**Product**
A plunger dial indicator for comparing lengths to 0.001 mm.

**Who needs it and why**
- Inspectors and machinists who compare workpieces with a gauge block, or check run-out and flatness.
- They clamp the gauge in a stand, set zero on a master and read each part's difference at a glance.

**Reading**
- Range 1 mm, with at least 0.2 mm of spare stroke in all.
- Divisions of 0.001 mm, at least 0.6 mm apart, to be read by eye.
- The user can always tell where in the 1 mm range the reading lies.
- Error within 0.005 mm, in both directions of travel.
- Zero can be set by finger anywhere round the scale, and stays set.
- No battery or mains.

**Fits**
- Clamping stem 8 mm h6. Stand clamps are up to 12 mm wide and must not make the plunger stick.
- Standard contact points with M2.5 x 0.45 thread, changed by finger and tightened to 0.1 N m.

**Size and mass**
- At most 65 mm across the dial, 110 mm high and 28 mm deep.
- At most 180 g.

**Loads and duty**
- Measuring force at most 2 N, upright.
- A hand may push the plunger against its end stop with 100 N.
- Up to 1,000 strokes a shift; users often let the plunger snap back.
- Users lift the gauge by its rim: a 20 N pull must not take anything off.

**Environment**
- Dry workshop with dust and some oil mist. No coolant.

**Volume**
- 8,000 a year. Processes and suppliers are open.

The designer's answer:

**A thousand divisions on a small dial**

At 0.6 mm each, 1,000 divisions need 600 mm of scale: a circle 191 mm across, where 65 mm is allowed. So the pointer must turn several times. I choose 200 divisions, or 0.2 mm a turn, and a short second pointer that counts the five turns on a half circle. The ticks end at 25.2 mm radius. Even at the inner ends of the short ticks, at 23.2 mm, they stand 2π × 23.2 / 200 = 0.73 mm apart. The bezel comes out at 58 mm.

**From 0.2 mm to one turn**

A rack on the spindle turns a pinion. I take module 0.3, the finest hob I plan on, for every gear. Ten leaves then turn once in 9.42 mm, so the pointer needs a further step-up of 47.1. One stage on an 8-leaf pinion would need a wheel of 377 teeth, 113 mm across. Two stages, 58:8 and 52:8, give 47.125 and fit inside the 40 mm bore of the case. The pointer turns 1,800.04 degrees per mm. Eight leaves would be undercut at standard proportions, so the pinions are shifted out by 0.55 module and the wheels in by as much.

The rack pinion could hang from the train bridge on one side of the spindle. With 0.008 mm of pivot play it could then tilt about 9 µm to one side at the rack. A bracket behind the spindle carries its rear pivot instead, which puts the rack between the two bearings and cuts that to 4 µm.

**Counting turns and hiding backlash**

The counter must turn 180 degrees per mm, a tenth of the pointer's rate. One 8:80 mesh would put its arbor 13.2 mm from the centre, and its 5 mm scale would run under the scale ring, whose bore is 31.6 mm. Meshes of 8:32 and 8:20, joined by an idler wheel, bring the arbor to 8.15 mm. The price is two more arbors.

A hairspring loads every mesh onto one flank. On the pointer's arbor it would wind 6.5 turns over the stroke; on the counter's it winds only 234 degrees. So it sits on the counter, at the far end of the train, pre-wound by 130 degrees. The strip is 0.1 x 0.25 mm and about 129 mm long, which gives 0.04 N mm at rest.

**A spindle that neither sticks nor twists**

The 4 mm spindle runs in two lands 5 mm long, one at the outer end of the stem and one at the outer end of a bush in the top of the case. The lands lie 71 mm apart. Inward of them stem and bush are bored 4.2 mm, so press seats cannot pinch the spindle, nor can a clamp above the stem's land. Its play is 0.006 mm, finer than grinding repeats, so each spindle is lapped to its own stem and bush. Spindles therefore do not interchange.

The rack must keep facing its pinion. A pin runs in a slotted plate 12.1 mm from the spindle's axis, with 0.02 mm of play, so the spindle can turn by 0.1 degree. At a 4 mm radius it would be three times that. Tightening a contact point to 0.1 N m puts 8.3 N on the pin. That bends the pin to 50 MPa beyond its hexagon, pulls its threaded neck to about 40 MPa and, with the spindle pushed in, bends the plate's arm in front of the slot to 8.3 N x 1.9 mm / 0.31 mm³ = 51 MPa.

**Stops and return**

The head of the top screw lands on the bush as the outward stop. After 1.3 mm a 1.6 mm cross pin meets the bush's inner end. With 100 N at the nose's outer edge, 0.8 mm from the spindle, the pin sees 80 N mm / 0.40 mm³ = 200 MPa, which steel bears. The same push tries to draw bush and stem out of the case. The shorter seat has 108 mm² and needs 9 MPa at a friction of 0.1; 0.025 mm of interference gives about 90 MPa.

A long, soft extension spring hooks on the cross pin. At 0.087 N/mm and 10.5 mm of stretch it pulls 0.9 N along the spindle. Hairspring and weight bring that to about 1.1 N, rising to 1.5 N at full stroke. Tension wound into the close coils, usually 85 to 130 MPa, adds 0.4 to 0.6 N, and friction comes on top.

**Setting zero**

Scale ring, crystal and bezel turn together on the case, while the inner dial with the counter's scale stands still. A five-lobed wire lies in facing grooves of case and bezel; it holds the bezel on and gives the drag. Three screws in the skirt would each need setting for an even drag. The rear flank of the bezel's groove slopes at 45 degrees, so a firm pull frees the bezel for service, once the crystal and the long pointer are off.

**Materials and making at 8,000 a year**

- The case is a ring of 6061 aluminium, turned and milled. One 7 mm bore runs through both sides, so stem and bush start in line.
- Stem and bush are 303 stainless, turned, ground and honed. Spindle and arbors are 420 stainless, hardened after their teeth are cut. Pivots are ground to 0.792 mm for 0.8 mm jewels.
- Plates, bridge, bracket and slotted guide are stamped from C260 brass, each of one thickness. Wheels are blanked, then hobbed. The first wheel is 1.2 mm thick on a 2.2 mm seat, because it takes the jolt of a snap-back.
- Bezel, cap and pillars are turned from C360 brass. The dials are painted aluminium with engraved ticks filled black.
- The crystal is moulded acrylic with a 1.2 mm wall at its centre, held by a snap ring.

Bought parts are 12 ruby jewels, the 2.5 mm contact ball, grooved pins and screws.

**Order of assembly**

1. Press stem and bush into the case; lap their lands in line and the spindle to suit.
2. Fit the spindle, its top screw, contact point and cross pin, then the slotted guide and guide pin.
3. Build the train on the main plate, wind the hairspring and lock a wheel with a wire.
4. Lay the movement in its recess, turn it 8 degrees into mesh and tighten it. Draw the wire and hook on the return spring.
5. Fit the inner dial, short pointer, retainer, bezel and scale ring.
6. Press on the long pointer, with its arbor on an anvil that passes through a 1.2 mm hole in the spindle.
7. Fit the crystal and its ring, back cover and cap, then calibrate.

**Check against the brief**

- Range and spare stroke: met, 1.3 mm in all.
- Division spacing: met, 0.73 mm at the tightest.
- Place in the range: met by the counter.
- Error of 0.005 mm: to be tested. I estimate that pivot play takes 1.4 µm, or 3.0 µm at the limits of tolerance. Flank errors of the coarse rack and its pinion enter the reading in full; at most 2.0 µm is left for them, and their tolerance must be set to suit.
- Zero setting: full circle, met; whether the drag holds it is to be tested.
- No power: met.
- Stem and clamp: open. Between the bezel and the guiding land there is 13.6 mm of stem, enough for a 12 mm clamp, but a clamp on the last 5 mm can pinch the land. The stem must be slimmed there, which isn't in the model yet.
- Contact thread and tightening: met, 51 MPa at most in the slotted guide, where even annealed C260 yields at about 75 MPa.
- Size: met, 58 mm across, 99 mm high and 25.0 mm deep over the back screws.
- Mass: estimated at 157 g, to be weighed.
- Measuring force: about 1.5 to 2.1 N before friction, so 2 N can be missed. The return spring must be wound with less tension or stretched less, then tested.
- Push of 100 N: met, 200 MPa in the cross pin against about 235 MPa for mild steel.
- Strokes and snap-back: to be tested. I estimate 65 to 85 N at the rack, against about 230 N to slip the first wheel. But 85 N bends the rack arbor's rear pivot to about 730 MPa, and its fatigue life has to be worked out.
- 20 N pull on the rim: to be tested; I estimate 40 to 60 N to free the bezel.
- Dust and oil mist: closed by cap, cover, crystal and close fits, to be tested. There is no water seal.
- Volume: not shown; the hours for lapping, meshing and calibrating have to be added up.

The main weakness is shock. Nothing yields between contact and train, so a sharp knock on the contact can harm teeth or pivots. That stays open: the buyer must say what knock it has to survive, and if teeth or pivots can't bear it, a sprung link must go between spindle and rack.

design.py (build123d, millimetres) builds the pieces and their assembly, and ends with product, the parts list, where each made piece names the folder of its shop programs. Part 1 of 2:

FILE: design.py
"""Dial indicator, 0.001 mm x 1 mm: rack, two step-up stages, and a counter train that a hairspring loads."""
from math import acos, atan2, cos, degrees, dist, pi, radians, sin, sqrt, tan

from build123d import *


def polar(r, angle, centre=(0, 0)):
    return centre[0] + r * cos(radians(angle)), centre[1] + r * sin(radians(angle))


def bearing(a, b):
    return degrees(atan2(b[1] - a[1], b[0] - a[0]))


# Places are (right, up) from the dial's centre; levels run from the spindle's axis toward the reader.
CENTRE, CENTRE_HEIGHT = (0, 0), 59
TRAVEL = 1.3  # 1 mm of range with pre-travel and over-travel
PRESS, FIRM_PRESS = 0.02, 0.025  # interference of small ground or bought pieces, and of turned or larger ones
LAPPED = 0.006  # play of the spindle, which is lapped to suit its own stem and bush
RUN = 0.02  # play of guide pin, spigots and register
PIVOT_PLAY = 0.008  # the pivots run close in their jewels, as their play shows in the reading when the spindle reverses
LEAD = 0.2  # lead-in of seats, pegs and spigots

# Screws, pins and threads
M2, M2_PITCH, M2_CLEAR, M2_HEAD, SCREW_LENGTH, LONG_SCREW_LENGTH = 2, 0.4, 2.2, 1.6, 4, 5
DIAL_SCREW_LENGTH, DIAL_SCREW_HEAD = 2.5, 0.5
SPRING_PIN_D, SPRING_PIN_LENGTH, SPRING_PIN_HEAD = 1.6, 6, -5
RELIEF_W, RELIEF_DEPTH = 1, 0.35

# Case and back
CASE_D, CASE_BORE, CASE_BACK, CASE_FRONT = 52, 40, -7.5, 8.4
REGISTER_D, CASE_RIM, MESH_TURN = 50, 9.6, 8  # the main plate lies in this recess, and turns in it to mesh with the rack
RECESS_D, BACK_D, BACK_T = 50, 49.7, 1
SEAT_D, SPOT_D, SPOT_HEIGHT = 7, 10, 25.5
SCREW_CIRCLE, TAP_DEPTH, DRILL_DEPTH = 22.3, 4.4, 5.6
BACK_SCREWS = [polar(SCREW_CIRCLE, a) for a in (45, 135, 225, 315)]
PLATE_SCREW_ANGLES, ANCHOR_ANGLE = (30, 120, 210, 300), 250  # the screws' play sets the depth of the rack's mesh, by 0.04 each way
PLATE_SCREWS, ANCHOR = [polar(SCREW_CIRCLE, a) for a in PLATE_SCREW_ANGLES], polar(SCREW_CIRCLE, ANCHOR_ANGLE)
NOTCH_W, NOTCH_FLOOR, ANCHOR_FLOOR, ANCHOR_DEPTH = 4.6, 5.4, -2.2, 4
NOTCHES = [(a, NOTCH_FLOOR) for a in PLATE_SCREW_ANGLES] + [(ANCHOR_ANGLE, ANCHOR_FLOOR)]
LEDGE_X, LEDGE_W, LEDGE_R, LEDGE_LEVEL = -24.6, 11.6, 2.2, -3.5

# Stem, spindle and contact point
STEM_D, STEM_END = 8, -47.6  # standard 8 h6 clamping stem
SPINDLE_D, SPINDLE_END = 4, -51
LAND, FREE_BORE = 5, 4.2  # stem and bush guide it at their outer ends only, clear of press seats, clamp and stop
ANVIL_HOLE = 1.2  # lets an anvil reach the centre pinion's rear pivot while the long pointer is pressed on
CONTACT_THREAD, CONTACT_PITCH = 2.5, 0.45  # standard M2.5 contact thread
SPINDLE_TOP, SPINDLE_TAP, SPINDLE_DRILLED, STUD_LENGTH = 33.5, 6, 7.5, 4.5
COLLAR_D, COLLAR_LENGTH = 5, 2.7
COLLAR_TEETH = 17
NOSE_D, NOSE_TIP_D, NOSE_END, BALL_D = 4.3, 3.2, -7, 2.5
SOCKET_DEPTH = 0.96  # the ball seats in the drill's cone

# Guide bush and cap
CAP_D, CAP_SHOULDER, CAP_TIP = 8.2, 37.8, 40
BUSH_END, BUSH_COLLAR, CAP_THREAD, CAP_PITCH, CAP_TAP, CAP_DRILLED = 19, 26.5, 6, 0.5, 8, 10.8
STOP_D, STOP_LENGTH = 5.6, 0.6  # the bush's nose meets the stop pin inside the spring's hook

# Guide pin, slotted guide and return spring
GUIDE_PIN_Y, GUIDE_FLAT, GUIDE_FLAT_LENGTH = 2.6, 1.5, 4  # the pin is screwed against a flat on the spindle
GUIDE_STUD, GUIDE_NECK, GUIDE_HEX, GUIDE_HEX_LENGTH, GUIDE_PIN_LENGTH = 3.3, 0.25, 3, 6, 11.5
GUIDE_T, GUIDE_W, GUIDE_X, GUIDE_END, GUIDE_TOP, SLOT_W, SLOT_SPARE = 1.2, 10.6, -11.5, -24.3, 2.2, 2, 0.3
GUIDE_SCREWS = [(-22, -2.8), (-22, 2.8)]
STOP_PIN = (0, BUSH_END - TRAVEL - SPRING_PIN_D / 2)
SPRING_D, SPRING_WIRE, SPRING_LEVEL = 2.5, 0.3, -3.7
SPRING_COILS, SPRING_FREE = 86, 30.3
SPRING_HOOK = SPRING_PIN_D / 2 + SPRING_WIRE  # each hook reaches round its pin
SPRING_LENGTH = dist(ANCHOR, STOP_PIN) + 2 * SPRING_HOOK

# Gear train
MODULE = 0.3
SHIFT, TOPPING, PRESSURE_ANGLE = 0.55, 0.1, 20  # pinions are shifted out, free of undercut, and topped; wheels are shifted in
BACKLASH, RACK_BACKLASH = 0.01, 0.05  # the hairspring keeps it all on the idle flanks
RACK_TEETH, PINION_TEETH, FIRST_TEETH, SECOND_TEETH = 10, 8, 58, 52  # one turn of the pointer is 0.2 mm
SMALL_TEETH, COUNTER_TEETH = 32, 20
RACK_PITCH, RACK_FLAT, RACK_FLAT_LENGTH, RACK_GAPS = pi * MODULE, 1.7, 9, 7  # hobbed and lapped, not form-ground
RACK_X = RACK_FLAT + MODULE * (RACK_TEETH / 2 + SHIFT - 1)
FIRST_SPAN, SECOND_SPAN, SMALL_SPAN = (MODULE * (z + PINION_TEETH) / 2 for z in (FIRST_TEETH, SECOND_TEETH, SMALL_TEETH))
COUNTER_SPAN = MODULE * (SMALL_TEETH + COUNTER_TEETH) / 2
INTERMEDIATE_ANGLE, TAKE_UP_ANGLE = 225, 100
INTERMEDIATE, TAKE_UP = polar(SECOND_SPAN, INTERMEDIATE_ANGLE), polar(SMALL_SPAN, TAKE_UP_ANGLE)
RACK_ARBOR = (RACK_X, INTERMEDIATE[1] - sqrt(FIRST_SPAN ** 2 - (RACK_X - INTERMEDIATE[0]) ** 2))
RACK_MIDDLE = RACK_ARBOR[1] - RACK_PITCH + RACK_BACKLASH / 2

# Dials and pointers
COUNTER, COUNTER_R, COUNTER_TICK, COUNTER_DIVISIONS = polar(8.15, 48), 5, 1, 5
SCALE_BORE, DIVISIONS, TICK_R, TICK_SHORT, TICK_LONG, TICK_W = 31.6, 200, 25.2, 2, 3.1, 0.2
LONG_HUB_D, SHORT_HUB_D, PRE_TRAVEL = 3.5, 2.5, 0.0425
# Half outlines: tip, root of the needle, root of the tail, waist, barb, point of the tail
LONG_POINTER = [(24.8, 0.1), (1.6, 0.55), (-1.3, 1.15), (-5.2, 0.62), (-9.4, 1.15), (-10.5, 0)]
SHORT_POINTER = [(4.6, 0.1), (1.15, 0.35), (-1.1, 0.45), (-1.7, 0.3), (-2.4, 0.45), (-2.9, 0)]
DIAL_T, DIAL_D, DIAL_HOLE, SCALE_D, SCALE_LEVEL, TICK_DEPTH = 0.5, 42, 1.6, 53.4, 11.6, 0.17
DIAL_SCREWS = [polar(18.2, a) for a in (90, 270)]  # under the scale ring
POINTER_T, POINTER_HOLE, HUB_T, HUB_BORE, RIVET_D, RIVET_T = 0.2, 1.6, 0.4, 0.75, 2.3, 0.3
LONG_LEVEL, SHORT_LEVEL = 12.5, 11.5
TAPER, TAPER_LENGTH = 1 / 50, 2  # each hub is pushed up this taper until it is 0.015 tight at its mouth

# Movement
REACH = dist(TAKE_UP, COUNTER)
IDLER = polar(SMALL_SPAN, bearing(TAKE_UP, COUNTER) + degrees(acos((SMALL_SPAN ** 2 + REACH ** 2 - COUNTER_SPAN ** 2) / (2 * SMALL_SPAN * REACH))), TAKE_UP)
ARBORS = [RACK_ARBOR, INTERMEDIATE, CENTRE, TAKE_UP, IDLER, COUNTER]
PLATE_D, PLATE_T, BRIDGE_T, EAR_R, PINION_HOLE = REGISTER_D - RUN, 2, 1.2, 3, 4.4
PLATE_CHAMFER = 0.3
PILLAR_D, PILLAR_LENGTH, SPIGOT_D, SPIGOT_LENGTH, PEG_D = 4.5, 4.8, 3, 1.1, 2.4
PLATE_FRONT, BRIDGE_FRONT = CASE_FRONT + PLATE_T, CASE_FRONT - PILLAR_LENGTH
BRIDGE_BACK = BRIDGE_FRONT - BRIDGE_T
BRACKET_FRONT = BRIDGE_BACK - PILLAR_LENGTH
PILLARS = [(14.5, -5), (8, 13.5), (-15.5, 0.5)]
BRACKET_PILLARS = [(9, RACK_ARBOR[1] + side * 3) for side in (-1, 1)]
BRIDGE_CORNERS = [PILLARS[0], (13, 5), PILLARS[1], (-1, 13.5), PILLARS[2], (-7, -9), (2, -12.5), BRACKET_PILLARS[0]]
BRACKET_CORNERS = [*BRACKET_PILLARS, (RACK_X + 0.5, RACK_ARBOR[1])]
JEWEL_D, JEWEL_BORE, JEWEL_T, JEWEL_LEVEL = 2, 0.8, 1, 9
JEWEL_SEAT, END_SHAKE = JEWEL_D - PRESS, 0.05  # the shake is set by the depth to which the jewels are pressed
PIVOT_D, POINT_D, POINT_LENGTH, ARBOR_D, IDLER_COLLAR_D = JEWEL_BORE - PIVOT_PLAY, 0.4, 0.25, 1.2, 2.4
PIVOT_LENGTH = JEWEL_T + 0.1  # rear pivots stand proud of their jewels, to rest on an anvil while the pointers are pressed on
WHEEL_T, WHEEL_BORE, REAR_WHEEL, FRONT_WHEEL, LEAF_SPARE, WINDOW_COUNT = 0.8, 1.6, 4.2, 6.9, 0.3, 5
FIRST_T, FIRST_BORE = 1.2, 2.2  # the first wheel takes the train's jolt when the spindle snaps back
# Thickness and bore of each wheel, radius of its windows' circle, and their diameter
WHEELS = {FIRST_TEETH: (FIRST_T, FIRST_BORE, 4.8, 3.8), SECOND_TEETH: (WHEEL_T, WHEEL_BORE, 4.3, 3.6), SMALL_TEETH: (WHEEL_T, WHEEL_BORE, 2.7, 1.5)}
LOCK_D, LOCK = 1.2, polar(WHEELS[SECOND_TEETH][2], 135, INTERMEDIATE)  # a wire through bridge and window holds the wound train for meshing

# Hairspring: its ends are soldered into a cross hole of the collet and a slot of the post
HAIR_T, HAIR_W, HAIR_LEG, HAIR_BEND, HAIR_TAIL, HAIR_ANGLE = 0.1, 0.25, 0.75, 0.25, 3.2, -75
PRE_WIND = 130  # degrees that it is wound up with the spindle at rest, set by turning the split collet on its arbor
# The coils lie wider on the side away from the post, where they crowd as the spring winds up
HAIR_RADII = [1.9 + 0.25 * k - 0.07 * (k % 2) for k in range(11)] + [5.3]
HAIR_END = HAIR_RADII[0] + 2 * (sum(HAIR_RADII[1::2]) - sum(HAIR_RADII[::2]))
HAIR_START = (HAIR_RADII[0] - HAIR_BEND - HAIR_LEG, HAIR_BEND)
COLLET_D, COLLET_LENGTH, COLLET_LEVEL, HAIR_HOLE = 3, 1.2, REAR_WHEEL + WHEEL_T + LEAF_SPARE, 0.4
COLLET_BORE, HAIR_LEVEL = WHEEL_BORE + PRESS - 0.015, COLLET_LEVEL + COLLET_LENGTH / 2
SLIT_W, SLIT_OFFSET = 0.4, 0.3  # collet and post are sawn off their centres, clear of the jaws
POST_D, POST_PEG, POST_END, POST_FLOOR = 3, 2, HAIR_LEVEL - 0.2, HAIR_LEVEL + HAIR_W / 2
POST = polar(HAIR_TAIL / 2, HAIR_ANGLE - 90, polar(HAIR_END + SLIT_OFFSET + (SLIT_W - HAIR_T) / 2, HAIR_ANGLE, COUNTER))

# Bezel and crystal
BEZEL_D, BEZEL_MOUTH, BEZEL_CHAMFER = 58, 53.6, 0.7
KNURL_TEETH = 192
RING_WIRE, RING_R, RING_GAP = 1, 26.7, 7
BEZEL_BACK, BEZEL_FRONT, BEZEL_BORE, BEZEL_LIP_D, SKIRT_D, KNURL_FROM = 4.6, 15.7, 52.1, 50.6, 56.6, 10
CRYSTAL_D, CRYSTAL_BORE, CRYSTAL_LEDGE, CRYSTAL_TOP, CRYSTAL_WALL = 53.4, 50.6, 14, 15.9, 1.2

# Bezel retainer: five flat arcs grip the case, and five lobes press 0.3 into the bezel's groove
CASE_GROOVE_D, BEZEL_GROOVE_D, GROOVE_W = 50.6, 52.9, 0.7
RETAINER_WIRE, RETAINER_LEVEL, RETAINER_FLAT_R, RETAINER_LOBE_R = 0.6, 6.4, 34.3, 17.8
RAMP_LEVEL = RETAINER_LEVEL - 0.15  # from here the groove's rear flank slopes at 45 degrees: about 50 N pull the bezel off
RETAINER_START = ((CASE_GROOVE_D + RETAINER_WIRE) / 2, 0)
RETAINER_ARCS = [(RETAINER_FLAT_R, 18), *[(RETAINER_LOBE_R, 36), (RETAINER_FLAT_R, 36)] * 4, (RETAINER_LOBE_R, 36), (RETAINER_FLAT_R, 10)]


def stepped(start, *steps):
    """The outline of a solid shaft, from its start and its (diameter, end) steps; a step with two diameters is a cone."""
    profile = [(0, start)]
    for *d, end in steps:
        profile += [(d[0] / 2, profile[-1][1]), (d[-1] / 2, end)]
    return list(dict.fromkeys(profile + [(0, profile[-1][1])]))


def led_in(d, end):
    """The steps of a press seat with its lead-in."""
    return [(d, end - LEAD), (d, d - LEAD, end)]


def tip_d(teeth, shift):
    return MODULE * (teeth + 2 + 2 * shift) - (TOPPING if shift > 0 else 0)


def staff(leaves, bore=WHEEL_BORE, wheel_t=WHEEL_T, rear=BRIDGE_FRONT, pointer_level=None):
    """An arbor's outline: pointed pivot, shoulder, the blank of its leaves (or a collar), seat, shoulder, pivot, a hub's taper, point."""
    teeth, start, end = leaves
    tip, taper = (pointer_level + POINTER_T + HUB_T, TAPER_LENGTH) if pointer_level else (JEWEL_LEVEL + PIVOT_LENGTH, 0)
    seat, nose = led_in(bore + PRESS, end + wheel_t + LEAF_SPARE) if bore else [], PIVOT_D - TAPER * taper
    return stepped(rear - PIVOT_LENGTH, (POINT_D, PIVOT_D, rear - PIVOT_LENGTH + POINT_LENGTH), (PIVOT_D, rear + END_SHAKE), (ARBOR_D, start),
                   (tip_d(teeth, SHIFT) if teeth else IDLER_COLLAR_D, end), *seat, (ARBOR_D, JEWEL_LEVEL - END_SHAKE),
                   (PIVOT_D, tip - POINT_LENGTH - taper), (PIVOT_D, nose, tip - POINT_LENGTH), (nose, POINT_D, tip))


# Teeth, start and end of the leaves of each arbor, and its outline
RACK_LEAVES = (RACK_TEETH, -SPINDLE_D / 2, REAR_WHEEL)
PINION_LEAVES = (PINION_TEETH, REAR_WHEEL - LEAF_SPARE, FRONT_WHEEL)
CENTRE_LEAVES = (PINION_TEETH, FRONT_WHEEL - 0.8, FRONT_WHEEL + WHEEL_T + LEAF_SPARE)
COUNTER_LEAVES = (COUNTER_TEETH, REAR_WHEEL - LEAF_SPARE, COLLET_LEVEL)
RACK_PINION_PROFILE = staff(RACK_LEAVES, FIRST_BORE, FIRST_T, rear=BRACKET_FRONT)
PINION_PROFILE = staff(PINION_LEAVES)
CENTRE_PINION_PROFILE = staff(CENTRE_LEAVES, bore=None, pointer_level=LONG_LEVEL)
COUNTER_PINION_PROFILE = staff(COUNTER_LEAVES, pointer_level=SHORT_LEVEL)
IDLER_ARBOR_PROFILE = staff((0, REAR_WHEEL - LEAF_SPARE, REAR_WHEEL))

# Outlines (radius, z) of the other turned pieces
SHANK_R, LIP_LEVEL = (SEAT_D + FIRM_PRESS) / 2, CASE_RIM + END_SHAKE
CASE_PROFILE = [
    (CASE_BORE / 2, CASE_FRONT), (REGISTER_D / 2, CASE_FRONT), (REGISTER_D / 2, CASE_RIM), (CASE_D / 2 - 0.2, CASE_RIM), (CASE_D / 2, CASE_RIM - 0.2),
    (CASE_D / 2, CASE_BACK + 0.3), (CASE_D / 2 - 0.3, CASE_BACK), (RECESS_D / 2, CASE_BACK),
    (RECESS_D / 2, CASE_BACK + BACK_T), (CASE_BORE / 2, CASE_BACK + BACK_T)]
STEM_PROFILE = [
    (FREE_BORE / 2, -CASE_BORE / 2), (SHANK_R - 0.2, -CASE_BORE / 2), (SHANK_R, -CASE_BORE / 2 - 0.6), (SHANK_R, -SPOT_HEIGHT),
    (STEM_D / 2, -SPOT_HEIGHT), (STEM_D / 2, STEM_END + 1.1), (STEM_D / 2 - 0.45, STEM_END), (SPINDLE_D / 2, STEM_END),
    (SPINDLE_D / 2, STEM_END + LAND), (FREE_BORE / 2, STEM_END + LAND + 0.1)]
BUSH_PROFILE = [
    (SPINDLE_D / 2, SPINDLE_TOP), (CAP_THREAD / 2 - RELIEF_DEPTH, SPINDLE_TOP), (CAP_THREAD / 2, SPINDLE_TOP - RELIEF_DEPTH),
    (CAP_THREAD / 2, BUSH_COLLAR), (CAP_D / 2, BUSH_COLLAR), (CAP_D / 2, SPOT_HEIGHT), (SHANK_R, SPOT_HEIGHT),
    (SHANK_R, BUSH_END + 2 * STOP_LENGTH), (SHANK_R - 0.2, BUSH_END + STOP_LENGTH), (STOP_D / 2, BUSH_END + STOP_LENGTH),
    (STOP_D / 2, BUSH_END), (FREE_BORE / 2, BUSH_END), (FREE_BORE / 2, SPINDLE_TOP - LAND - 0.1), (SPINDLE_D / 2, SPINDLE_TOP - LAND)]
CAP_PROFILE = [(0, CAP_TIP), (CAP_D / 2, CAP_SHOULDER), (CAP_D / 2, BUSH_COLLAR), (0, BUSH_COLLAR)]
CONTACT_PROFILE = [
    (0, STUD_LENGTH), (CONTACT_THREAD / 2 - 0.3, STUD_LENGTH), (CONTACT_THREAD / 2, STUD_LENGTH - 0.3),
    (CONTACT_THREAD / 2, 0), (COLLAR_D / 2 - 0.4, 0), (COLLAR_D / 2, -0.4), (COLLAR_D / 2, 0.35 - COLLAR_LENGTH),
    (NOSE_D / 2, -COLLAR_LENGTH), (NOSE_TIP_D / 2, NOSE_END), (0, NOSE_END)]
GUIDE_PIN_PROFILE = stepped(-GUIDE_STUD, (M2 - 2 * GUIDE_NECK, M2, GUIDE_NECK - GUIDE_STUD), (M2, 0), *led_in(SLOT_W - RUN, GUIDE_PIN_LENGTH))
PILLAR_PROFILE = stepped(-SPIGOT_LENGTH, (SPIGOT_D - RUN - LEAD, SPIGOT_D - RUN, LEAD - SPIGOT_LENGTH), (SPIGOT_D - RUN, 0),
                         (PILLAR_D, PILLAR_LENGTH), *led_in(PEG_D + FIRM_PRESS, PILLAR_LENGTH + BRIDGE_T + LEAD))
POST_PROFILE = stepped(POST_END, (POST_D, CASE_FRONT), *led_in(POST_PEG + FIRM_PRESS, PLATE_FRONT - LEAD))
BEZEL_PROFILE = [
    (BEZEL_MOUTH / 2 + 0.3, BEZEL_FRONT), (BEZEL_D / 2 - BEZEL_CHAMFER, BEZEL_FRONT), (BEZEL_D / 2, BEZEL_FRONT - BEZEL_CHAMFER),
    (BEZEL_D / 2, KNURL_FROM + BEZEL_CHAMFER), (SKIRT_D / 2, KNURL_FROM), (SKIRT_D / 2, BEZEL_BACK + 0.3), (SKIRT_D / 2 - 0.3, BEZEL_BACK),
    (BEZEL_BORE / 2 + 0.9, BEZEL_BACK), (BEZEL_BORE / 2, BEZEL_BACK + 1), (BEZEL_BORE / 2, LIP_LEVEL), (BEZEL_LIP_D / 2, LIP_LEVEL),
    (BEZEL_LIP_D / 2, SCALE_LEVEL), (BEZEL_MOUTH / 2, SCALE_LEVEL), (BEZEL_MOUTH / 2, BEZEL_FRONT - 0.3)]
# Floor's diameter, rear flank and width of the bezel's grooves for retainer and crystal ring
BEZEL_GROOVES = [(BEZEL_GROOVE_D, RAMP_LEVEL, 0.5), (2 * RING_R + RING_WIRE, CRYSTAL_LEDGE - 0.15, RING_WIRE + 0.2)]

# Diameter and places of the holes in the movement's plates
PLATE_HOLES = [(JEWEL_SEAT, ARBORS), (PEG_D, PILLARS), (POST_PEG, [POST]), (M2, PLATE_SCREWS + DIAL_SCREWS)]
BRIDGE_HOLES = [(JEWEL_SEAT, ARBORS[1:]), (SPIGOT_D, PILLARS), (PEG_D, BRACKET_PILLARS), (PINION_HOLE, [RACK_ARBOR]), (LOCK_D, [LOCK])]
BRACKET_HOLES = [(JEWEL_SEAT, [RACK_ARBOR]), (SPIGOT_D, BRACKET_PILLARS)]

UP, DOWN = (Align.CENTER, Align.CENTER, Align.MIN), (Align.CENTER, Align.CENTER, Align.MAX)


# Features that several pieces share

def turned(profile):
    with BuildPart() as part:
        with BuildSketch(Plane.XZ):
            Polygon(*profile, align=None)
        revolve(axis=Axis.Z)
    return part.part


def drilled(d, depth):
    """A hole from z = 0 upward that ends in the drill's point."""
    return turned([(0, 0), (d / 2, 0), (d / 2, depth), (0, depth + 0.3 * d)])


def tapped(d, pitch, depth, drill_depth):
    return turned(stepped(0, (d, depth))) + drilled(d - pitch, drill_depth)


def groove(d, depth, start, width):
    return turned([(d / 2 - depth, start), (d / 2, start), (d / 2, start + width), (d / 2 - depth, start + width)])

def gear(teeth, shift):
    """An involute outline with a tooth on +x."""
    alpha, tip = radians(PRESSURE_ANGLE), tip_d(teeth, shift) / 2
    base, root = MODULE * teeth / 2 * cos(alpha), MODULE * (teeth / 2 + shift - 1.25)
    half = (pi / 2 + 2 * shift * tan(alpha) - BACKLASH / MODULE) / teeth + tan(alpha) - alpha

    def flank(r, side):
        roll = acos(min(1, base / r))
        return polar(r, side * degrees(half - tan(roll) + roll))

    start, steps = max(base, root), 6 if shift else 2  # a gear's flank takes three arcs, a knurl's one
    radii = [start + (tip - start) * (k / steps) ** 1.5 for k in range(steps + 1)]
    with BuildSketch() as tooth:
        with BuildLine():
            for side in (-1, 1):
                for k in range(0, steps, 2):
                    ThreePointArc([flank(r, side) for r in radii[k:k + 3]])
            ThreePointArc(flank(tip, -1), (tip, 0), flank(tip, 1))
            Polyline(flank(start, -1), flank(0.8 * root, -1), flank(0.8 * root, 1), flank(start, 1))
        make_face()
    with BuildSketch() as outline:
        Circle(root)
        with PolarLocations(0, teeth):
            add(tooth.sketch)
    return outline.sketch


def toothed(profile, teeth, start, end, shift=SHIFT):
    """A turned blank with teeth cut between two levels."""
    with BuildPart() as part:
        add(turned(profile))
        with BuildSketch(Plane.XY.offset(start)):
            Circle(tip_d(teeth, shift))
            add(gear(teeth, shift), mode=Mode.SUBTRACT)
        extrude(amount=end - start, mode=Mode.SUBTRACT)
    return part.part


def wire(path, d):
    with BuildPart() as part:
        with BuildSketch(Plane(path @ 0, z_dir=path % 0)):
            Circle(d / 2)
        sweep(path=path)
    return part.part


# Body

def make_case():
    with BuildPart() as case:
        add(turned(CASE_PROFILE))
        add(groove(CASE_D, (CASE_D - CASE_GROOVE_D) / 2, RETAINER_LEVEL - GROOVE_W / 2, GROOVE_W), mode=Mode.SUBTRACT)
        for angle, floor in NOTCHES:
            with BuildSketch(Plane.XY.offset(floor)):
                with Locations(polar(SCREW_CIRCLE - NOTCH_W / 2, angle)):
                    SlotCenterToCenter(NOTCH_W, NOTCH_W, rotation=angle)
            extrude(amount=CASE_BACK - floor, mode=Mode.SUBTRACT)
        with BuildSketch(Plane.XY.offset(LEDGE_LEVEL)):
            with Locations((LEDGE_X, 0)):
                RectangleRounded(-LEDGE_X, LEDGE_W, LEDGE_R, align=(Align.MIN, Align.CENTER))
        extrude(amount=CASE_BACK - LEDGE_LEVEL, mode=Mode.SUBTRACT)
        with Locations(PLATE_SCREWS):
            Hole(M2_CLEAR / 2)
        with Locations([(*p, CASE_BACK + BACK_T) for p in BACK_SCREWS] + [(*p, LEDGE_LEVEL) for p in GUIDE_SCREWS]):
            add(tapped(M2, M2_PITCH, TAP_DEPTH, DRILL_DEPTH), mode=Mode.SUBTRACT)
        with Locations((*ANCHOR, ANCHOR_FLOOR)):
            add(drilled(SPRING_PIN_D, ANCHOR_DEPTH), mode=Mode.SUBTRACT)
        Cylinder(SEAT_D / 2, CASE_D, rotation=(90, 0, 0), mode=Mode.SUBTRACT)
        with Locations(Plane.XZ.offset(SPOT_HEIGHT), Plane.ZX.offset(SPOT_HEIGHT)):
            Cylinder(SPOT_D / 2, 1, align=UP, mode=Mode.SUBTRACT)
    return case.part


def plate(outline, thickness, holes):
    with BuildPart() as part:
        with BuildSketch():
            add(outline)
            for d, places in holes:
                with Locations(places):
                    Circle(d / 2, mode=Mode.SUBTRACT)
        extrude(amount=thickness)
    return part.part


def make_back_cover():
    return plate(Circle(BACK_D / 2), BACK_T, [(M2_CLEAR, BACK_SCREWS)])


def make_stem():
    return turned(STEM_PROFILE)


def make_guide_bush():
    with BuildPart() as bush:
        add(turned(BUSH_PROFILE))
        add(groove(CAP_THREAD, RELIEF_DEPTH, BUSH_COLLAR, RELIEF_W), mode=Mode.SUBTRACT)
    return bush.part


def make_cap():
    with BuildPart() as cap:
        add(turned(CAP_PROFILE))
        with Locations((0, 0, BUSH_COLLAR)):
            add(tapped(CAP_THREAD, CAP_PITCH, CAP_TAP, CAP_DRILLED), mode=Mode.SUBTRACT)
    return cap.part


# Spindle

def make_spindle():
    depth, slope = 2.25 * MODULE, tan(radians(PRESSURE_ANGLE))
    mouth = RACK_PITCH / 4 + RACK_BACKLASH / 2 + MODULE * slope
    with BuildPart() as spindle:
        add(turned(stepped(SPINDLE_END, (SPINDLE_D - LAPPED, SPINDLE_TOP))))
        with BuildSketch(Plane.XZ):
            with Locations((RACK_FLAT, RACK_MIDDLE)):
                Rectangle(SPINDLE_D, RACK_FLAT_LENGTH, align=(Align.MIN, Align.CENTER))
                with GridLocations(0, RACK_PITCH, 1, RACK_GAPS):
                    Polygon((0, -mouth), (0, mouth), (-depth, mouth - depth * slope), (-depth, depth * slope - mouth), align=None)
            with Locations((-GUIDE_FLAT, GUIDE_PIN_Y)):
                Rectangle(SPINDLE_D, GUIDE_FLAT_LENGTH, align=(Align.MAX, Align.CENTER))
            Circle(ANVIL_HOLE / 2)
            with Locations(STOP_PIN):
                Circle(SPRING_PIN_D / 2)
        extrude(amount=SPINDLE_D, both=True, mode=Mode.SUBTRACT)
        with Locations((0, 0, SPINDLE_END), Pos(0, 0, SPINDLE_TOP) * Rot(180, 0, 0)):
            add(tapped(CONTACT_THREAD, CONTACT_PITCH, SPINDLE_TAP, SPINDLE_DRILLED), mode=Mode.SUBTRACT)
        with Locations((0, 0, GUIDE_PIN_Y)):
            Cylinder(M2 / 2, 2 * SPINDLE_D, rotation=(0, 90, 0), mode=Mode.SUBTRACT)
    return spindle.part


def make_contact_point():
    with BuildPart() as contact:
        add(toothed(CONTACT_PROFILE, COLLAR_TEETH, -COLLAR_LENGTH, 0, shift=0))
        add(groove(CONTACT_THREAD, RELIEF_DEPTH, 0, RELIEF_W), mode=Mode.SUBTRACT)
        with Locations((0, 0, NOSE_END)):
            add(drilled(BALL_D - PRESS, SOCKET_DEPTH), mode=Mode.SUBTRACT)
    return contact.part


def make_guide_pin():
    with BuildPart() as pin:
        add(turned(GUIDE_PIN_PROFILE))
        add(groove(M2, GUIDE_NECK, -RELIEF_W, RELIEF_W), mode=Mode.SUBTRACT)
        with BuildSketch():
            RegularPolygon(GUIDE_HEX / 2, 6, major_radius=False)
        extrude(amount=GUIDE_HEX_LENGTH)
    return pin.part


def make_slotted_guide():
    back = LEDGE_LEVEL - GUIDE_T
    with BuildPart() as guide:
        with BuildSketch(Plane.XZ) as section:
            Polygon((GUIDE_END, back), (GUIDE_X, back), (GUIDE_X, GUIDE_TOP), (GUIDE_X - GUIDE_T, GUIDE_TOP),
                    (GUIDE_X - GUIDE_T, LEDGE_LEVEL), (GUIDE_END, LEDGE_LEVEL), align=None)
            fillet(section.vertices().sort_by_distance((GUIDE_X, back))[0], 2 * GUIDE_T)
            fillet(section.vertices().sort_by_distance((GUIDE_X - GUIDE_T, LEDGE_LEVEL))[0], GUIDE_T)
        extrude(amount=GUIDE_W / 2, both=True)
        fillet(guide.edges().filter_by(Axis.Z).group_by(Axis.X)[0], LEDGE_R)
        fillet(guide.edges().filter_by(Axis.X).group_by(Axis.Z)[-1], GUIDE_T / 2)
        with Locations([(*p, LEDGE_LEVEL) for p in GUIDE_SCREWS]):
            Hole(M2_CLEAR / 2)
        with BuildSketch(Plane.YZ):
            SlotCenterPoint((GUIDE_W / 2, 0), (GUIDE_PIN_Y - SLOT_SPARE, 0), SLOT_W)
        extrude(amount=GUIDE_END, mode=Mode.SUBTRACT)
    return guide.part


def make_return_spring():
    with BuildPart() as spring:
        Cylinder(SPRING_D / 2, SPRING_LENGTH, align=UP)
        Hole(SPRING_D / 2 - SPRING_WIRE)
    return spring.part


# Movement

def make_main_plate():
    disc = plate(Circle(PLATE_D / 2), PLATE_T, PLATE_HOLES)
    with BuildPart() as main:
        add(disc)
        chamfer(main.faces().sort_by(Axis.Z)[0].outer_wire().edges(), PLATE_CHAMFER)
    return main.part


def make_train_bridge():
    return plate(offset(Polygon(*BRIDGE_CORNERS, align=None), EAR_R), BRIDGE_T, BRIDGE_HOLES)


def make_pinion_bracket():
    return plate(offset(Polygon(*BRACKET_CORNERS, align=None), EAR_R), BRIDGE_T, BRACKET_HOLES)


def make_pillar():
    with BuildPart() as pillar:
        add(turned(PILLAR_PROFILE))
        with Locations((0, 0, -SPIGOT_LENGTH)):
            add(tapped(M2, M2_PITCH, TAP_DEPTH, DRILL_DEPTH), mode=Mode.SUBTRACT)
    return pillar.part


def make_rack_pinion():
    return toothed(RACK_PINION_PROFILE, *RACK_LEAVES)


def make_intermediate_pinion():
    return toothed(PINION_PROFILE, *PINION_LEAVES)


def make_centre_pinion():
    return toothed(CENTRE_PINION_PROFILE, *CENTRE_LEAVES)


def make_counter_pinion():
    return toothed(COUNTER_PINION_PROFILE, *COUNTER_LEAVES)


def make_idler_arbor():
    return turned(IDLER_ARBOR_PROFILE)


def wheel_holes(teeth):
    _, bore, circle, window = WHEELS[teeth]
    return [(bore, [CENTRE]), (window, [polar(circle, 360 * k / WINDOW_COUNT) for k in range(WINDOW_COUNT)])]


def make_first_wheel():
    return plate(gear(FIRST_TEETH, -SHIFT), FIRST_T, wheel_holes(FIRST_TEETH))


def make_second_wheel():
    return plate(gear(SECOND_TEETH, -SHIFT), WHEEL_T, wheel_holes(SECOND_TEETH))


def make_take_up_wheel():
    return plate(gear(SMALL_TEETH, -SHIFT), WHEEL_T, wheel_holes(SMALL_TEETH))


def make_hairspring():
    with BuildPart() as spring:
        with BuildSketch():
            with BuildLine():
                end = PolarLine(HAIR_START, HAIR_LEG, 0)
                end = JernArc(end @ 1, end % 1, HAIR_BEND, -90)
                for r in HAIR_RADII:
                    end = JernArc(end @ 1, end % 1, r, -180)
                PolarLine(end @ 1, HAIR_TAIL, -90)
            trace(line_width=HAIR_T)
        extrude(amount=HAIR_W / 2, both=True)
    return spring.part


def make_collet():
    with BuildPart() as collet:
        Cylinder(COLLET_D / 2, COLLET_LENGTH, align=UP)
        Hole(COLLET_BORE / 2)
        with Locations((-SLIT_OFFSET, COLLET_D / 2, 0)):
            Box(SLIT_W, COLLET_D, COLLET_LENGTH, align=UP, mode=Mode.SUBTRACT)
        with Locations((0, HAIR_BEND, COLLET_LENGTH / 2)):
            Cylinder(HAIR_HOLE / 2, COLLET_D, rotation=(0, 90, 0), align=UP, mode=Mode.SUBTRACT)
    return collet.part


def make_hairspring_post():
    with BuildPart() as post:
        add(turned(POST_PROFILE))
        with Locations((-SLIT_OFFSET, 0, POST_FLOOR)):
            Box(SLIT_W, 2 * POST_D, POST_D, align=DOWN, mode=Mode.SUBTRACT)
    return post.part


# Display

def engraving(r, length=None):
    """A vee line in the dial's face: a tick inward from r, or the half circle of that radius."""
    with BuildPart() as line:
        with BuildSketch(Plane.YZ.offset(r) if length else Plane((r, 0, 0), x_dir=(1, 0, 0), z_dir=(0, -1, 0))):
            Polygon((-TICK_W / 2, DIAL_T), (0, DIAL_T - TICK_DEPTH), (TICK_W / 2, DIAL_T), align=None)
        extrude(amount=-length) if length else revolve(axis=Axis.Z, revolution_arc=180)
    return line.part


def make_scale_ring():
    with BuildPart() as ring:
        Cylinder(SCALE_D / 2, DIAL_T, align=UP)
        Hole(SCALE_BORE / 2)
        for length, count in ((TICK_LONG, DIVISIONS // 5), (TICK_SHORT, DIVISIONS)):
            with PolarLocations(0, count):
                add(engraving(TICK_R, length), mode=Mode.SUBTRACT)
    return ring.part


def make_inner_dial():
    with BuildPart() as dial:
        Cylinder(DIAL_D / 2, DIAL_T, align=UP)
        with Locations(CENTRE, COUNTER):
            Hole(DIAL_HOLE / 2)
        with Locations(DIAL_SCREWS):
            Hole(M2_CLEAR / 2)
        with Locations(COUNTER):
            add(engraving(COUNTER_R), mode=Mode.SUBTRACT)
            with PolarLocations(0, COUNTER_DIVISIONS + 1, angular_range=180, endpoint=True):
                add(engraving(COUNTER_R, COUNTER_TICK), mode=Mode.SUBTRACT)
    return dial.part


def pointer(half, hub_d):
    tip, needle, tail, waist, barb, end = half
    with BuildSketch() as outline:
        with BuildLine():
            Polyline((tip[0], 0), tip, needle, tail)
            ThreePointArc(tail, waist, barb)
            Line(barb, end)
            mirror(about=Plane.XZ)
        make_face()
        Circle(hub_d / 2)
    return plate(outline.sketch, POINTER_T, [(POINTER_HOLE, [CENTRE])])


def make_long_pointer():
    return pointer(LONG_POINTER, LONG_HUB_D)


def make_short_pointer():
    return pointer(SHORT_POINTER, SHORT_HUB_D)


def hub(d, tail_d=RIVET_D, tail_length=RIVET_T):
    """A pointer's hub, with its tail riveted over behind the blade."""
    with BuildPart() as part:
        add(turned(stepped(-tail_length, (tail_d, 0))))
        add(turned(stepped(0, (POINTER_HOLE, POINTER_T), (d, POINTER_T + HUB_T))))
        Hole(HUB_BORE / 2)
    return part.part


def make_long_hub():
    return hub(LONG_HUB_D)


def make_short_hub():
    return hub(SHORT_HUB_D)

def make_bezel():
    with BuildPart() as bezel:
        add(toothed(BEZEL_PROFILE, KNURL_TEETH, KNURL_FROM, BEZEL_FRONT, shift=0))
        for d, level, width in BEZEL_GROOVES:
            with Locations((0, 0, level)):
                Cylinder(d / 2, width, align=UP, mode=Mode.SUBTRACT)
        with Locations((0, 0, RAMP_LEVEL)):
            Cone(BEZEL_GROOVE_D / 2 - 1, BEZEL_GROOVE_D / 2, 1, align=DOWN, mode=Mode.SUBTRACT)
    return bezel.part


def make_bezel_retainer():
    start, heading = RETAINER_START, (0, 1)
    with BuildLine() as path:
        for r, angle in RETAINER_ARCS:
            arc = JernArc(start, heading, r, angle)
            start, heading = arc @ 1, arc % 1
    return wire(path.wire(), RETAINER_WIRE)


def make_crystal_ring():
    with BuildLine() as path:
        CenterArc(CENTRE, RING_R, RING_GAP / 2, 360 - RING_GAP)
    return wire(path.wire(), RING_WIRE)


def make_crystal():
    back, draft = SCALE_LEVEL + DIAL_T, 0.05
    outer, inner = (RING_R - RING_WIRE / 2, CRYSTAL_LEDGE), (CRYSTAL_BORE / 2 - draft, CRYSTAL_LEDGE - 1)
    with BuildPart() as crystal:
        with BuildSketch(Plane.XZ) as section:
            with BuildLine():
                Polyline(outer, (CRYSTAL_D / 2 - draft, CRYSTAL_LEDGE), (CRYSTAL_D / 2, back), (CRYSTAL_BORE / 2, back), inner)
                TangentArc((0, CRYSTAL_TOP), outer, tangent=(1, 0))
                TangentArc((0, CRYSTAL_TOP - CRYSTAL_WALL), inner, tangent=(1, 0))
                Line((0, CRYSTAL_TOP), (0, CRYSTAL_TOP - CRYSTAL_WALL))
            make_face()
            fillet(section.vertices().sort_by_distance(inner)[0], 0.3)
        revolve(axis=Axis.Z)
    return crystal.part


# Bought parts

def make_pan_screw(d, length, head_t):
    with BuildPart() as screw:
        add(turned([(0, -length), (d / 2, -length), (d / 2, 0), (d, 0), (d, 0.45 * head_t), (0.6 * d, head_t), (0, head_t)]))
        with BuildSketch(Plane.XY.offset(head_t)):
            for angle in (0, 90):
                Rectangle(d, d / 4, rotation=angle)
        extrude(amount=-head_t / 2, mode=Mode.SUBTRACT)
    return screw.part


def make_spring_pin():
    with BuildPart() as pin:
        Cylinder(1.4, 1, align=UP)
        fillet(pin.edges().sort_by(Axis.Z)[-1], 0.8)
        Cylinder(SPRING_PIN_D / 2, SPRING_PIN_LENGTH, align=DOWN)
    return pin.part


def make_jewel():
    with BuildPart() as jewel:
        Cylinder(JEWEL_D / 2, JEWEL_T, align=UP)
        Hole(JEWEL_BORE / 2)
    return jewel.part


def make_contact_ball():
    return Sphere(BALL_D / 2)


# Places

UPRIGHT = Pos(0, 0, CENTRE_HEIGHT)
FRONT, REAR, ABOVE, BELOW = [0, -1, 0], [0, 1, 0], [0, 0, 1], [0, 0, -1]
RACK_RATIO = 360 / (RACK_TEETH * RACK_PITCH)
POINTER_RATIO = RACK_RATIO * FIRST_TEETH * SECOND_TEETH / PINION_TEETH ** 2
COUNTER_RATIO = -POINTER_RATIO * PINION_TEETH ** 2 / (SMALL_TEETH * COUNTER_TEETH)


def at(place=CENTRE, level=0, angle=0):
    return UPRIGHT * Rot(90, 0, 0) * Pos(*place, level) * Rot(0, 0, angle)


def from_behind(place, level):
    return at(place, level) * Rot(180, 0, 0)


def point(place, level=0):
    return at(place, level).position


def meshed(a, teeth_a, b, teeth_b, angle_a=0):
    """The angle of gear b that lays its teeth in the gaps of gear a."""
    line = bearing(a, b)
    return line + 180 + ((line - angle_a) * teeth_a + 180) / teeth_b


def made(name, material, finish, **more):
    return {name: {"folder": name.lower().replace(" ", "_").replace("-", "_"), "material": material, "finish": finish, **more}}


def copies(name, first, last):
    return [f"{name}-{n}" for n in range(first, last + 1)]


def thread(male, d, pitch, *spans):
    return [{"male": male, "d": d, "pitch": pitch, "from": [0, 0, start], "to": [0, 0, start + length]} for start, length in spans]


def hinge(name, place, level, **more):
    return {"name": name, "type": "hinge", "on": "frame", "moves": name, "at": point(place, level), "axis": REAR, **more}


def couple(follows, drive, ratio, *between):
    return {"follows": follows, "drive": drive, "ratio": ratio, "between": between}


def put(names, way=None, travel=15, **more):
    return {"put": names if isinstance(names, list) else [names], **({"from": way, "travel": travel} if way else {}), **more}


def group(name, first, *others):
    return {"group": name, "steps": [put(first), *others]}


if __name__ == "__main__":
    screw, jewel, pillar, spring_pin = make_pan_screw(M2, SCREW_LENGTH, M2_HEAD), make_jewel(), make_pillar(), make_spring_pin()
    long_screw, dial_screw = make_pan_screw(M2, LONG_SCREW_LENGTH, M2_HEAD), make_pan_screw(M2, DIAL_SCREW_LENGTH, DIAL_SCREW_HEAD)
    small_pinion, small_wheel = make_intermediate_pinion(), make_take_up_wheel()
    spring_way = (point(STOP_PIN) - point(ANCHOR)).normalized()
    spring_foot = point(ANCHOR, SPRING_LEVEL) - spring_way * SPRING_HOOK
    hairspring_place = at(COUNTER, HAIR_LEVEL, HAIR_ANGLE)
    idler_angle = meshed(TAKE_UP, PINION_TEETH, IDLER, SMALL_TEETH)
    assembly = Compound(children=[
        at() * make_case(),  # Case-1
        at(level=CASE_BACK) * make_back_cover(),  # Back cover-1
        *[from_behind(p, CASE_BACK) * screw for p in BACK_SCREWS],  # Back screw
        UPRIGHT * make_stem(),  # Stem-1
        UPRIGHT * make_guide_bush(),  # Guide bush-1
        UPRIGHT * make_cap(),  # Cap-1
        UPRIGHT * make_spindle(),  # Spindle-1
        UPRIGHT * Pos(0, 0, SPINDLE_TOP) * make_pan_screw(CONTACT_THREAD, 5, 2.1),  # Top screw-1
        UPRIGHT * Pos(0, 0, SPINDLE_END) * make_contact_point(),  # Contact point-1
        Pos(0, 0, BALL_D / 2) * make_contact_ball(),  # Contact ball-1
        UPRIGHT * Pos(-GUIDE_FLAT, 0, GUIDE_PIN_Y) * Rot(0, -90, 0) * make_guide_pin(),  # Guide pin-1
        at() * make_slotted_guide(),  # Slotted guide-1
        *[from_behind(p, LEDGE_LEVEL - GUIDE_T) * long_screw for p in GUIDE_SCREWS],  # Guide screw
        *[from_behind(p, SPRING_PIN_HEAD) * spring_pin for p in (STOP_PIN, ANCHOR)],  # Spring pin
        Plane(spring_foot, x_dir=spring_way.cross(Vector(REAR)), z_dir=spring_way).location * make_return_spring(),  # Return spring-1
        at(level=CASE_FRONT) * make_main_plate(),  # Main plate-1
        *[from_behind(p, NOTCH_FLOOR) * long_screw for p in PLATE_SCREWS],  # Plate screw
        at(level=BRIDGE_BACK) * make_train_bridge(),  # Train bridge-1
        at(level=BRACKET_FRONT - BRIDGE_T) * make_pinion_bracket(),  # Pinion bracket-1
        *[at(p, BRIDGE_FRONT) * pillar for p in PILLARS],  # Pillar
        *[at(p, BRACKET_FRONT) * pillar for p in BRACKET_PILLARS],  # Pillar
        *[from_behind(p, BRIDGE_BACK) * screw for p in PILLARS],  # Bridge screw
        *[from_behind(p, BRACKET_FRONT - BRIDGE_T) * screw for p in BRACKET_PILLARS],  # Bridge screw
        *[at(p, JEWEL_LEVEL) * jewel for p in ARBORS],  # Jewel
        *[at(p, BRIDGE_FRONT - JEWEL_T) * jewel for p in ARBORS[1:]],  # Jewel
        at(RACK_ARBOR, BRACKET_FRONT - JEWEL_T) * jewel,  # Jewel-12
        at(RACK_ARBOR) * make_rack_pinion(),  # Rack pinion-1
        at(RACK_ARBOR, REAR_WHEEL, meshed(INTERMEDIATE, PINION_TEETH, RACK_ARBOR, FIRST_TEETH)) * make_first_wheel(),  # First wheel-1
        *[at(p) * small_pinion for p in (INTERMEDIATE, TAKE_UP)],  # Intermediate pinion
        at(INTERMEDIATE, FRONT_WHEEL, meshed(CENTRE, PINION_TEETH, INTERMEDIATE, SECOND_TEETH)) * make_second_wheel(),  # Second wheel-1
        at() * make_centre_pinion(),  # Centre pinion-1
        at(TAKE_UP, FRONT_WHEEL, meshed(CENTRE, PINION_TEETH, TAKE_UP, SMALL_TEETH)) * small_wheel,  # Take-up wheel-1
        at(IDLER) * make_idler_arbor(),  # Idler arbor-1
        at(IDLER, REAR_WHEEL, idler_angle) * small_wheel,  # Take-up wheel-2
        at(COUNTER, 0, meshed(IDLER, SMALL_TEETH, COUNTER, COUNTER_TEETH, idler_angle)) * make_counter_pinion(),  # Counter pinion-1
        at(COUNTER, COLLET_LEVEL, HAIR_ANGLE) * make_collet(),  # Collet-1
        hairspring_place * make_hairspring(),  # Hairspring-1
        at(POST, 0, HAIR_ANGLE) * make_hairspring_post(),  # Hairspring post-1
        at(level=PLATE_FRONT) * make_inner_dial(),  # Inner dial-1
        *[at(p, PLATE_FRONT + DIAL_T) * dial_screw for p in DIAL_SCREWS],  # Dial screw
        at(COUNTER, SHORT_LEVEL, PRE_TRAVEL * COUNTER_RATIO) * make_short_pointer(),  # Short pointer-1
        at(COUNTER, SHORT_LEVEL) * make_short_hub(),  # Short hub-1
        at(CENTRE, LONG_LEVEL, 90 + PRE_TRAVEL * POINTER_RATIO) * make_long_pointer(),  # Long pointer-1
        at(level=LONG_LEVEL) * make_long_hub(),  # Long hub-1
        at() * make_bezel(),  # Bezel-1
        at(level=RETAINER_LEVEL) * make_bezel_retainer(),  # Bezel retainer-1
        at(level=SCALE_LEVEL) * make_scale_ring(),  # Scale ring-1
        at() * make_crystal(),  # Crystal-1
        at(CENTRE, CRYSTAL_LEDGE + RING_WIRE / 2, -90) * make_crystal_ring(),  # Crystal ring-1
    ])
    in_plate = copies("Jewel", 1, 6) + copies("Pillar", 1, 3) + ["Hairspring post-1"]
    in_bridge = copies("Jewel", 7, 11)
    geared = {"rack arbor": ["Rack pinion-1", "First wheel-1"], "idler": ["Idler arbor-1", "Take-up wheel-2"],
              "intermediate": ["Intermediate pinion-1", "Second wheel-1"], "take-up": ["Intermediate pinion-2", "Take-up wheel-1"]}
    product = {
        "name": "Dial indicator 0.001 mm x 1 mm",
        "yearly": 8000,
        "pieces": {
            **made("Case", "aluminium 6061-T6", "aluminium"),
            **made("Back cover", "aluminium 5052-H32", "aluminium"),
            **made("Stem", "stainless steel 303", "stainless steel"),
            **made("Guide bush", "stainless steel 303", "stainless steel",
                   threads=thread(True, CAP_THREAD, CAP_PITCH, (BUSH_COLLAR, SPINDLE_TOP - BUSH_COLLAR))),
            **made("Cap", "brass C360", "chrome", threads=thread(False, CAP_THREAD, CAP_PITCH, (BUSH_COLLAR, CAP_TAP))),
            **made("Spindle", "stainless steel 420", "stainless steel",
                   threads=thread(False, CONTACT_THREAD, CONTACT_PITCH, (SPINDLE_END, SPINDLE_TAP), (SPINDLE_TOP, -SPINDLE_TAP))
                   + [{"male": False, "d": M2, "pitch": M2_PITCH, "from": [-GUIDE_FLAT, 0, GUIDE_PIN_Y], "to": [SPINDLE_D / 2, 0, GUIDE_PIN_Y]}]),
            **made("Guide pin", "stainless steel 303", "stainless steel", threads=thread(True, M2, M2_PITCH, (0, -GUIDE_STUD))),
            **made("Contact point", "alloy steel 42CrMo4", "chrome", threads=thread(True, CONTACT_THREAD, CONTACT_PITCH, (0, STUD_LENGTH))),
            **made("Slotted guide", "brass C260", "brass"),
            **made("Return spring", "spring steel", "steel"),
            **made("Main plate", "brass C260", "brass"),
            **made("Train bridge", "brass C260", "brass"),
            **made("Pinion bracket", "brass C260", "brass"),
            **made("Pillar", "brass C360", "brass"),
            **made("Rack pinion", "stainless steel 420", "stainless steel"),
            **made("Intermediate pinion", "stainless steel 420", "stainless steel"),
            **made("Centre pinion", "stainless steel 420", "stainless steel"),
            **made("Counter pinion", "stainless steel 420", "stainless steel"),
            **made("Idler arbor", "stainless steel 420", "stainless steel"),
            **made("First wheel", "brass C260", "brass"),
            **made("Second wheel", "brass C260", "brass"),
            **made("Take-up wheel", "brass C260", "brass"),
            **made("Collet", "brass C360", "brass"),
            **made("Hairspring", "phosphor bronze", "bronze", flexible=True),
            **made("Hairspring post", "brass C360", "brass"),
            **made("Inner dial", "aluminium 5052-H32", "white paint", inside="black paint"),  # lacquer fills the ticks
            **made("Scale ring", "aluminium 5052-H32", "white paint", inside="black paint"),
            **made("Long pointer", "aluminium 5052-H32", "black paint"),
            **made("Short pointer", "aluminium 5052-H32", "black paint"),
            **made("Long hub", "nickel silver", "nickel", set=True),
            **made("Short hub", "nickel silver", "nickel", set=True),
            **made("Bezel", "brass C360", "chrome"),
            **made("Bezel retainer", "stainless spring steel 301", "stainless steel", flexible=True),
            **made("Crystal", "acrylic", "clear"),
            **made("Crystal ring", "stainless spring steel 301", "stainless steel", flexible=True),
            **{name: {"bought": "ISO7045 M2x4"} for name in ("Back screw", "Bridge screw")},
            **{name: {"bought": "ISO7045 M2x5"} for name in ("Guide screw", "Plate screw")},
            "Dial screw": {"bought": "wafer-head cross-recess screw M2 x 2.5, head 4 x 0.5", "material": "steel", "finish": "zinc steel", "grams": 0.1,
                           "threads": thread(True, M2, M2_PITCH, (0, -DIAL_SCREW_LENGTH))},
            "Top screw": {"bought": "ISO7045 M2.5x5"},
            "Contact ball": {"bought": "BALL 2.5"},
            "Spring pin": {"bought": "round-head grooved pin ISO 8746, 1.6 x 6", "material": "steel", "finish": "steel", "grams": 0.13},
            "Jewel": {"bought": "ruby hole jewel 2 x 0.8 x 1", "material": "ruby", "finish": "#b01238 plastic", "grams": 0.01},
        },
        "bodies": {
            "frame": ["Case-1"],
            "spindle": ["Spindle-1", "Top screw-1", "Contact point-1", "Contact ball-1", "Guide pin-1", "Spring pin-1"],
            **geared,
            "pointer": ["Centre pinion-1", "Long hub-1", "Long pointer-1"],
            "counter": ["Counter pinion-1", "Collet-1", "Short hub-1", "Short pointer-1"],
            "bezel": ["Bezel-1", "Scale ring-1", "Crystal-1", "Crystal ring-1"],
        },
        "joins": [
            *[[name, "Case-1", "press"] for name in ("Stem-1", "Guide bush-1", "Spring pin-2")],
            ["Spring pin-1", "Spindle-1", "press"],
            *[[name, "Main plate-1", "press"] for name in in_plate],
            *[[name, "Train bridge-1", "press"] for name in in_bridge + copies("Pillar", 4, 5)],
            *[[name, "Counter pinion-1", "press"] for name in ("Collet-1", "Short hub-1")],
            *[[*pair, "press"] for pair in geared.values()],
            ["Jewel-12", "Pinion bracket-1", "press"],
            ["Contact ball-1", "Contact point-1", "press"],
            ["Long hub-1", "Centre pinion-1", "press"],
            ["Long hub-1", "Long pointer-1", "stake"],
            ["Short hub-1", "Short pointer-1", "stake"],
            ["Hairspring-1", "Hairspring post-1", "solder"],  # its inner end is soldered to the collet too, on another body
            ["Top screw-1", "Spindle-1", "glue"],  # thread-locking lacquer, as its head is the outward stop
            ["Scale ring-1", "Bezel-1", "glue"],
            ["Crystal ring-1", "Bezel-1", "snap"],
        ],
        "joints": [
            {"name": "spindle", "type": "slide", "on": "frame", "moves": "spindle", "at": point(CENTRE), "axis": ABOVE, "range": [0, TRAVEL]},
            *[hinge(name, place, REAR_WHEEL) for name, place in zip(("rack arbor", "intermediate", "pointer", "take-up", "idler", "counter"), ARBORS)],
            hinge("bezel", CENTRE, RETAINER_LEVEL, holds_by=["Bezel retainer-1", "Bezel-1"]),
        ],
        "stops": [
            {"joint": "spindle", "at": 0, "between": ["Top screw-1", "Guide bush-1"]},
            {"joint": "spindle", "at": TRAVEL, "between": ["Spring pin-1", "Guide bush-1"]},
        ],
        "couples": [
            couple("rack arbor", "spindle", RACK_RATIO, "Rack pinion-1", "Spindle-1"),
            couple("intermediate", "rack arbor", -FIRST_TEETH / PINION_TEETH, "Intermediate pinion-1", "First wheel-1"),
            couple("pointer", "intermediate", -SECOND_TEETH / PINION_TEETH, "Centre pinion-1", "Second wheel-1"),
            couple("take-up", "pointer", -PINION_TEETH / SMALL_TEETH, "Take-up wheel-1", "Centre pinion-1"),
            couple("idler", "take-up", -PINION_TEETH / SMALL_TEETH, "Take-up wheel-2", "Intermediate pinion-2"),
            couple("counter", "idler", -SMALL_TEETH / COUNTER_TEETH, "Counter pinion-1", "Take-up wheel-2"),
        ],
        "springs": [
            {"copy": "Return spring-1", "from": ["frame", spring_foot], "to": ["spindle", spring_foot + spring_way * SPRING_LENGTH]},
            {"copy": "Hairspring-1", "from": ["frame", (hairspring_place * Pos(HAIR_END, -HAIR_TAIL)).position],
             "to": ["counter", (hairspring_place * Pos(*HAIR_START)).position]},
        ],
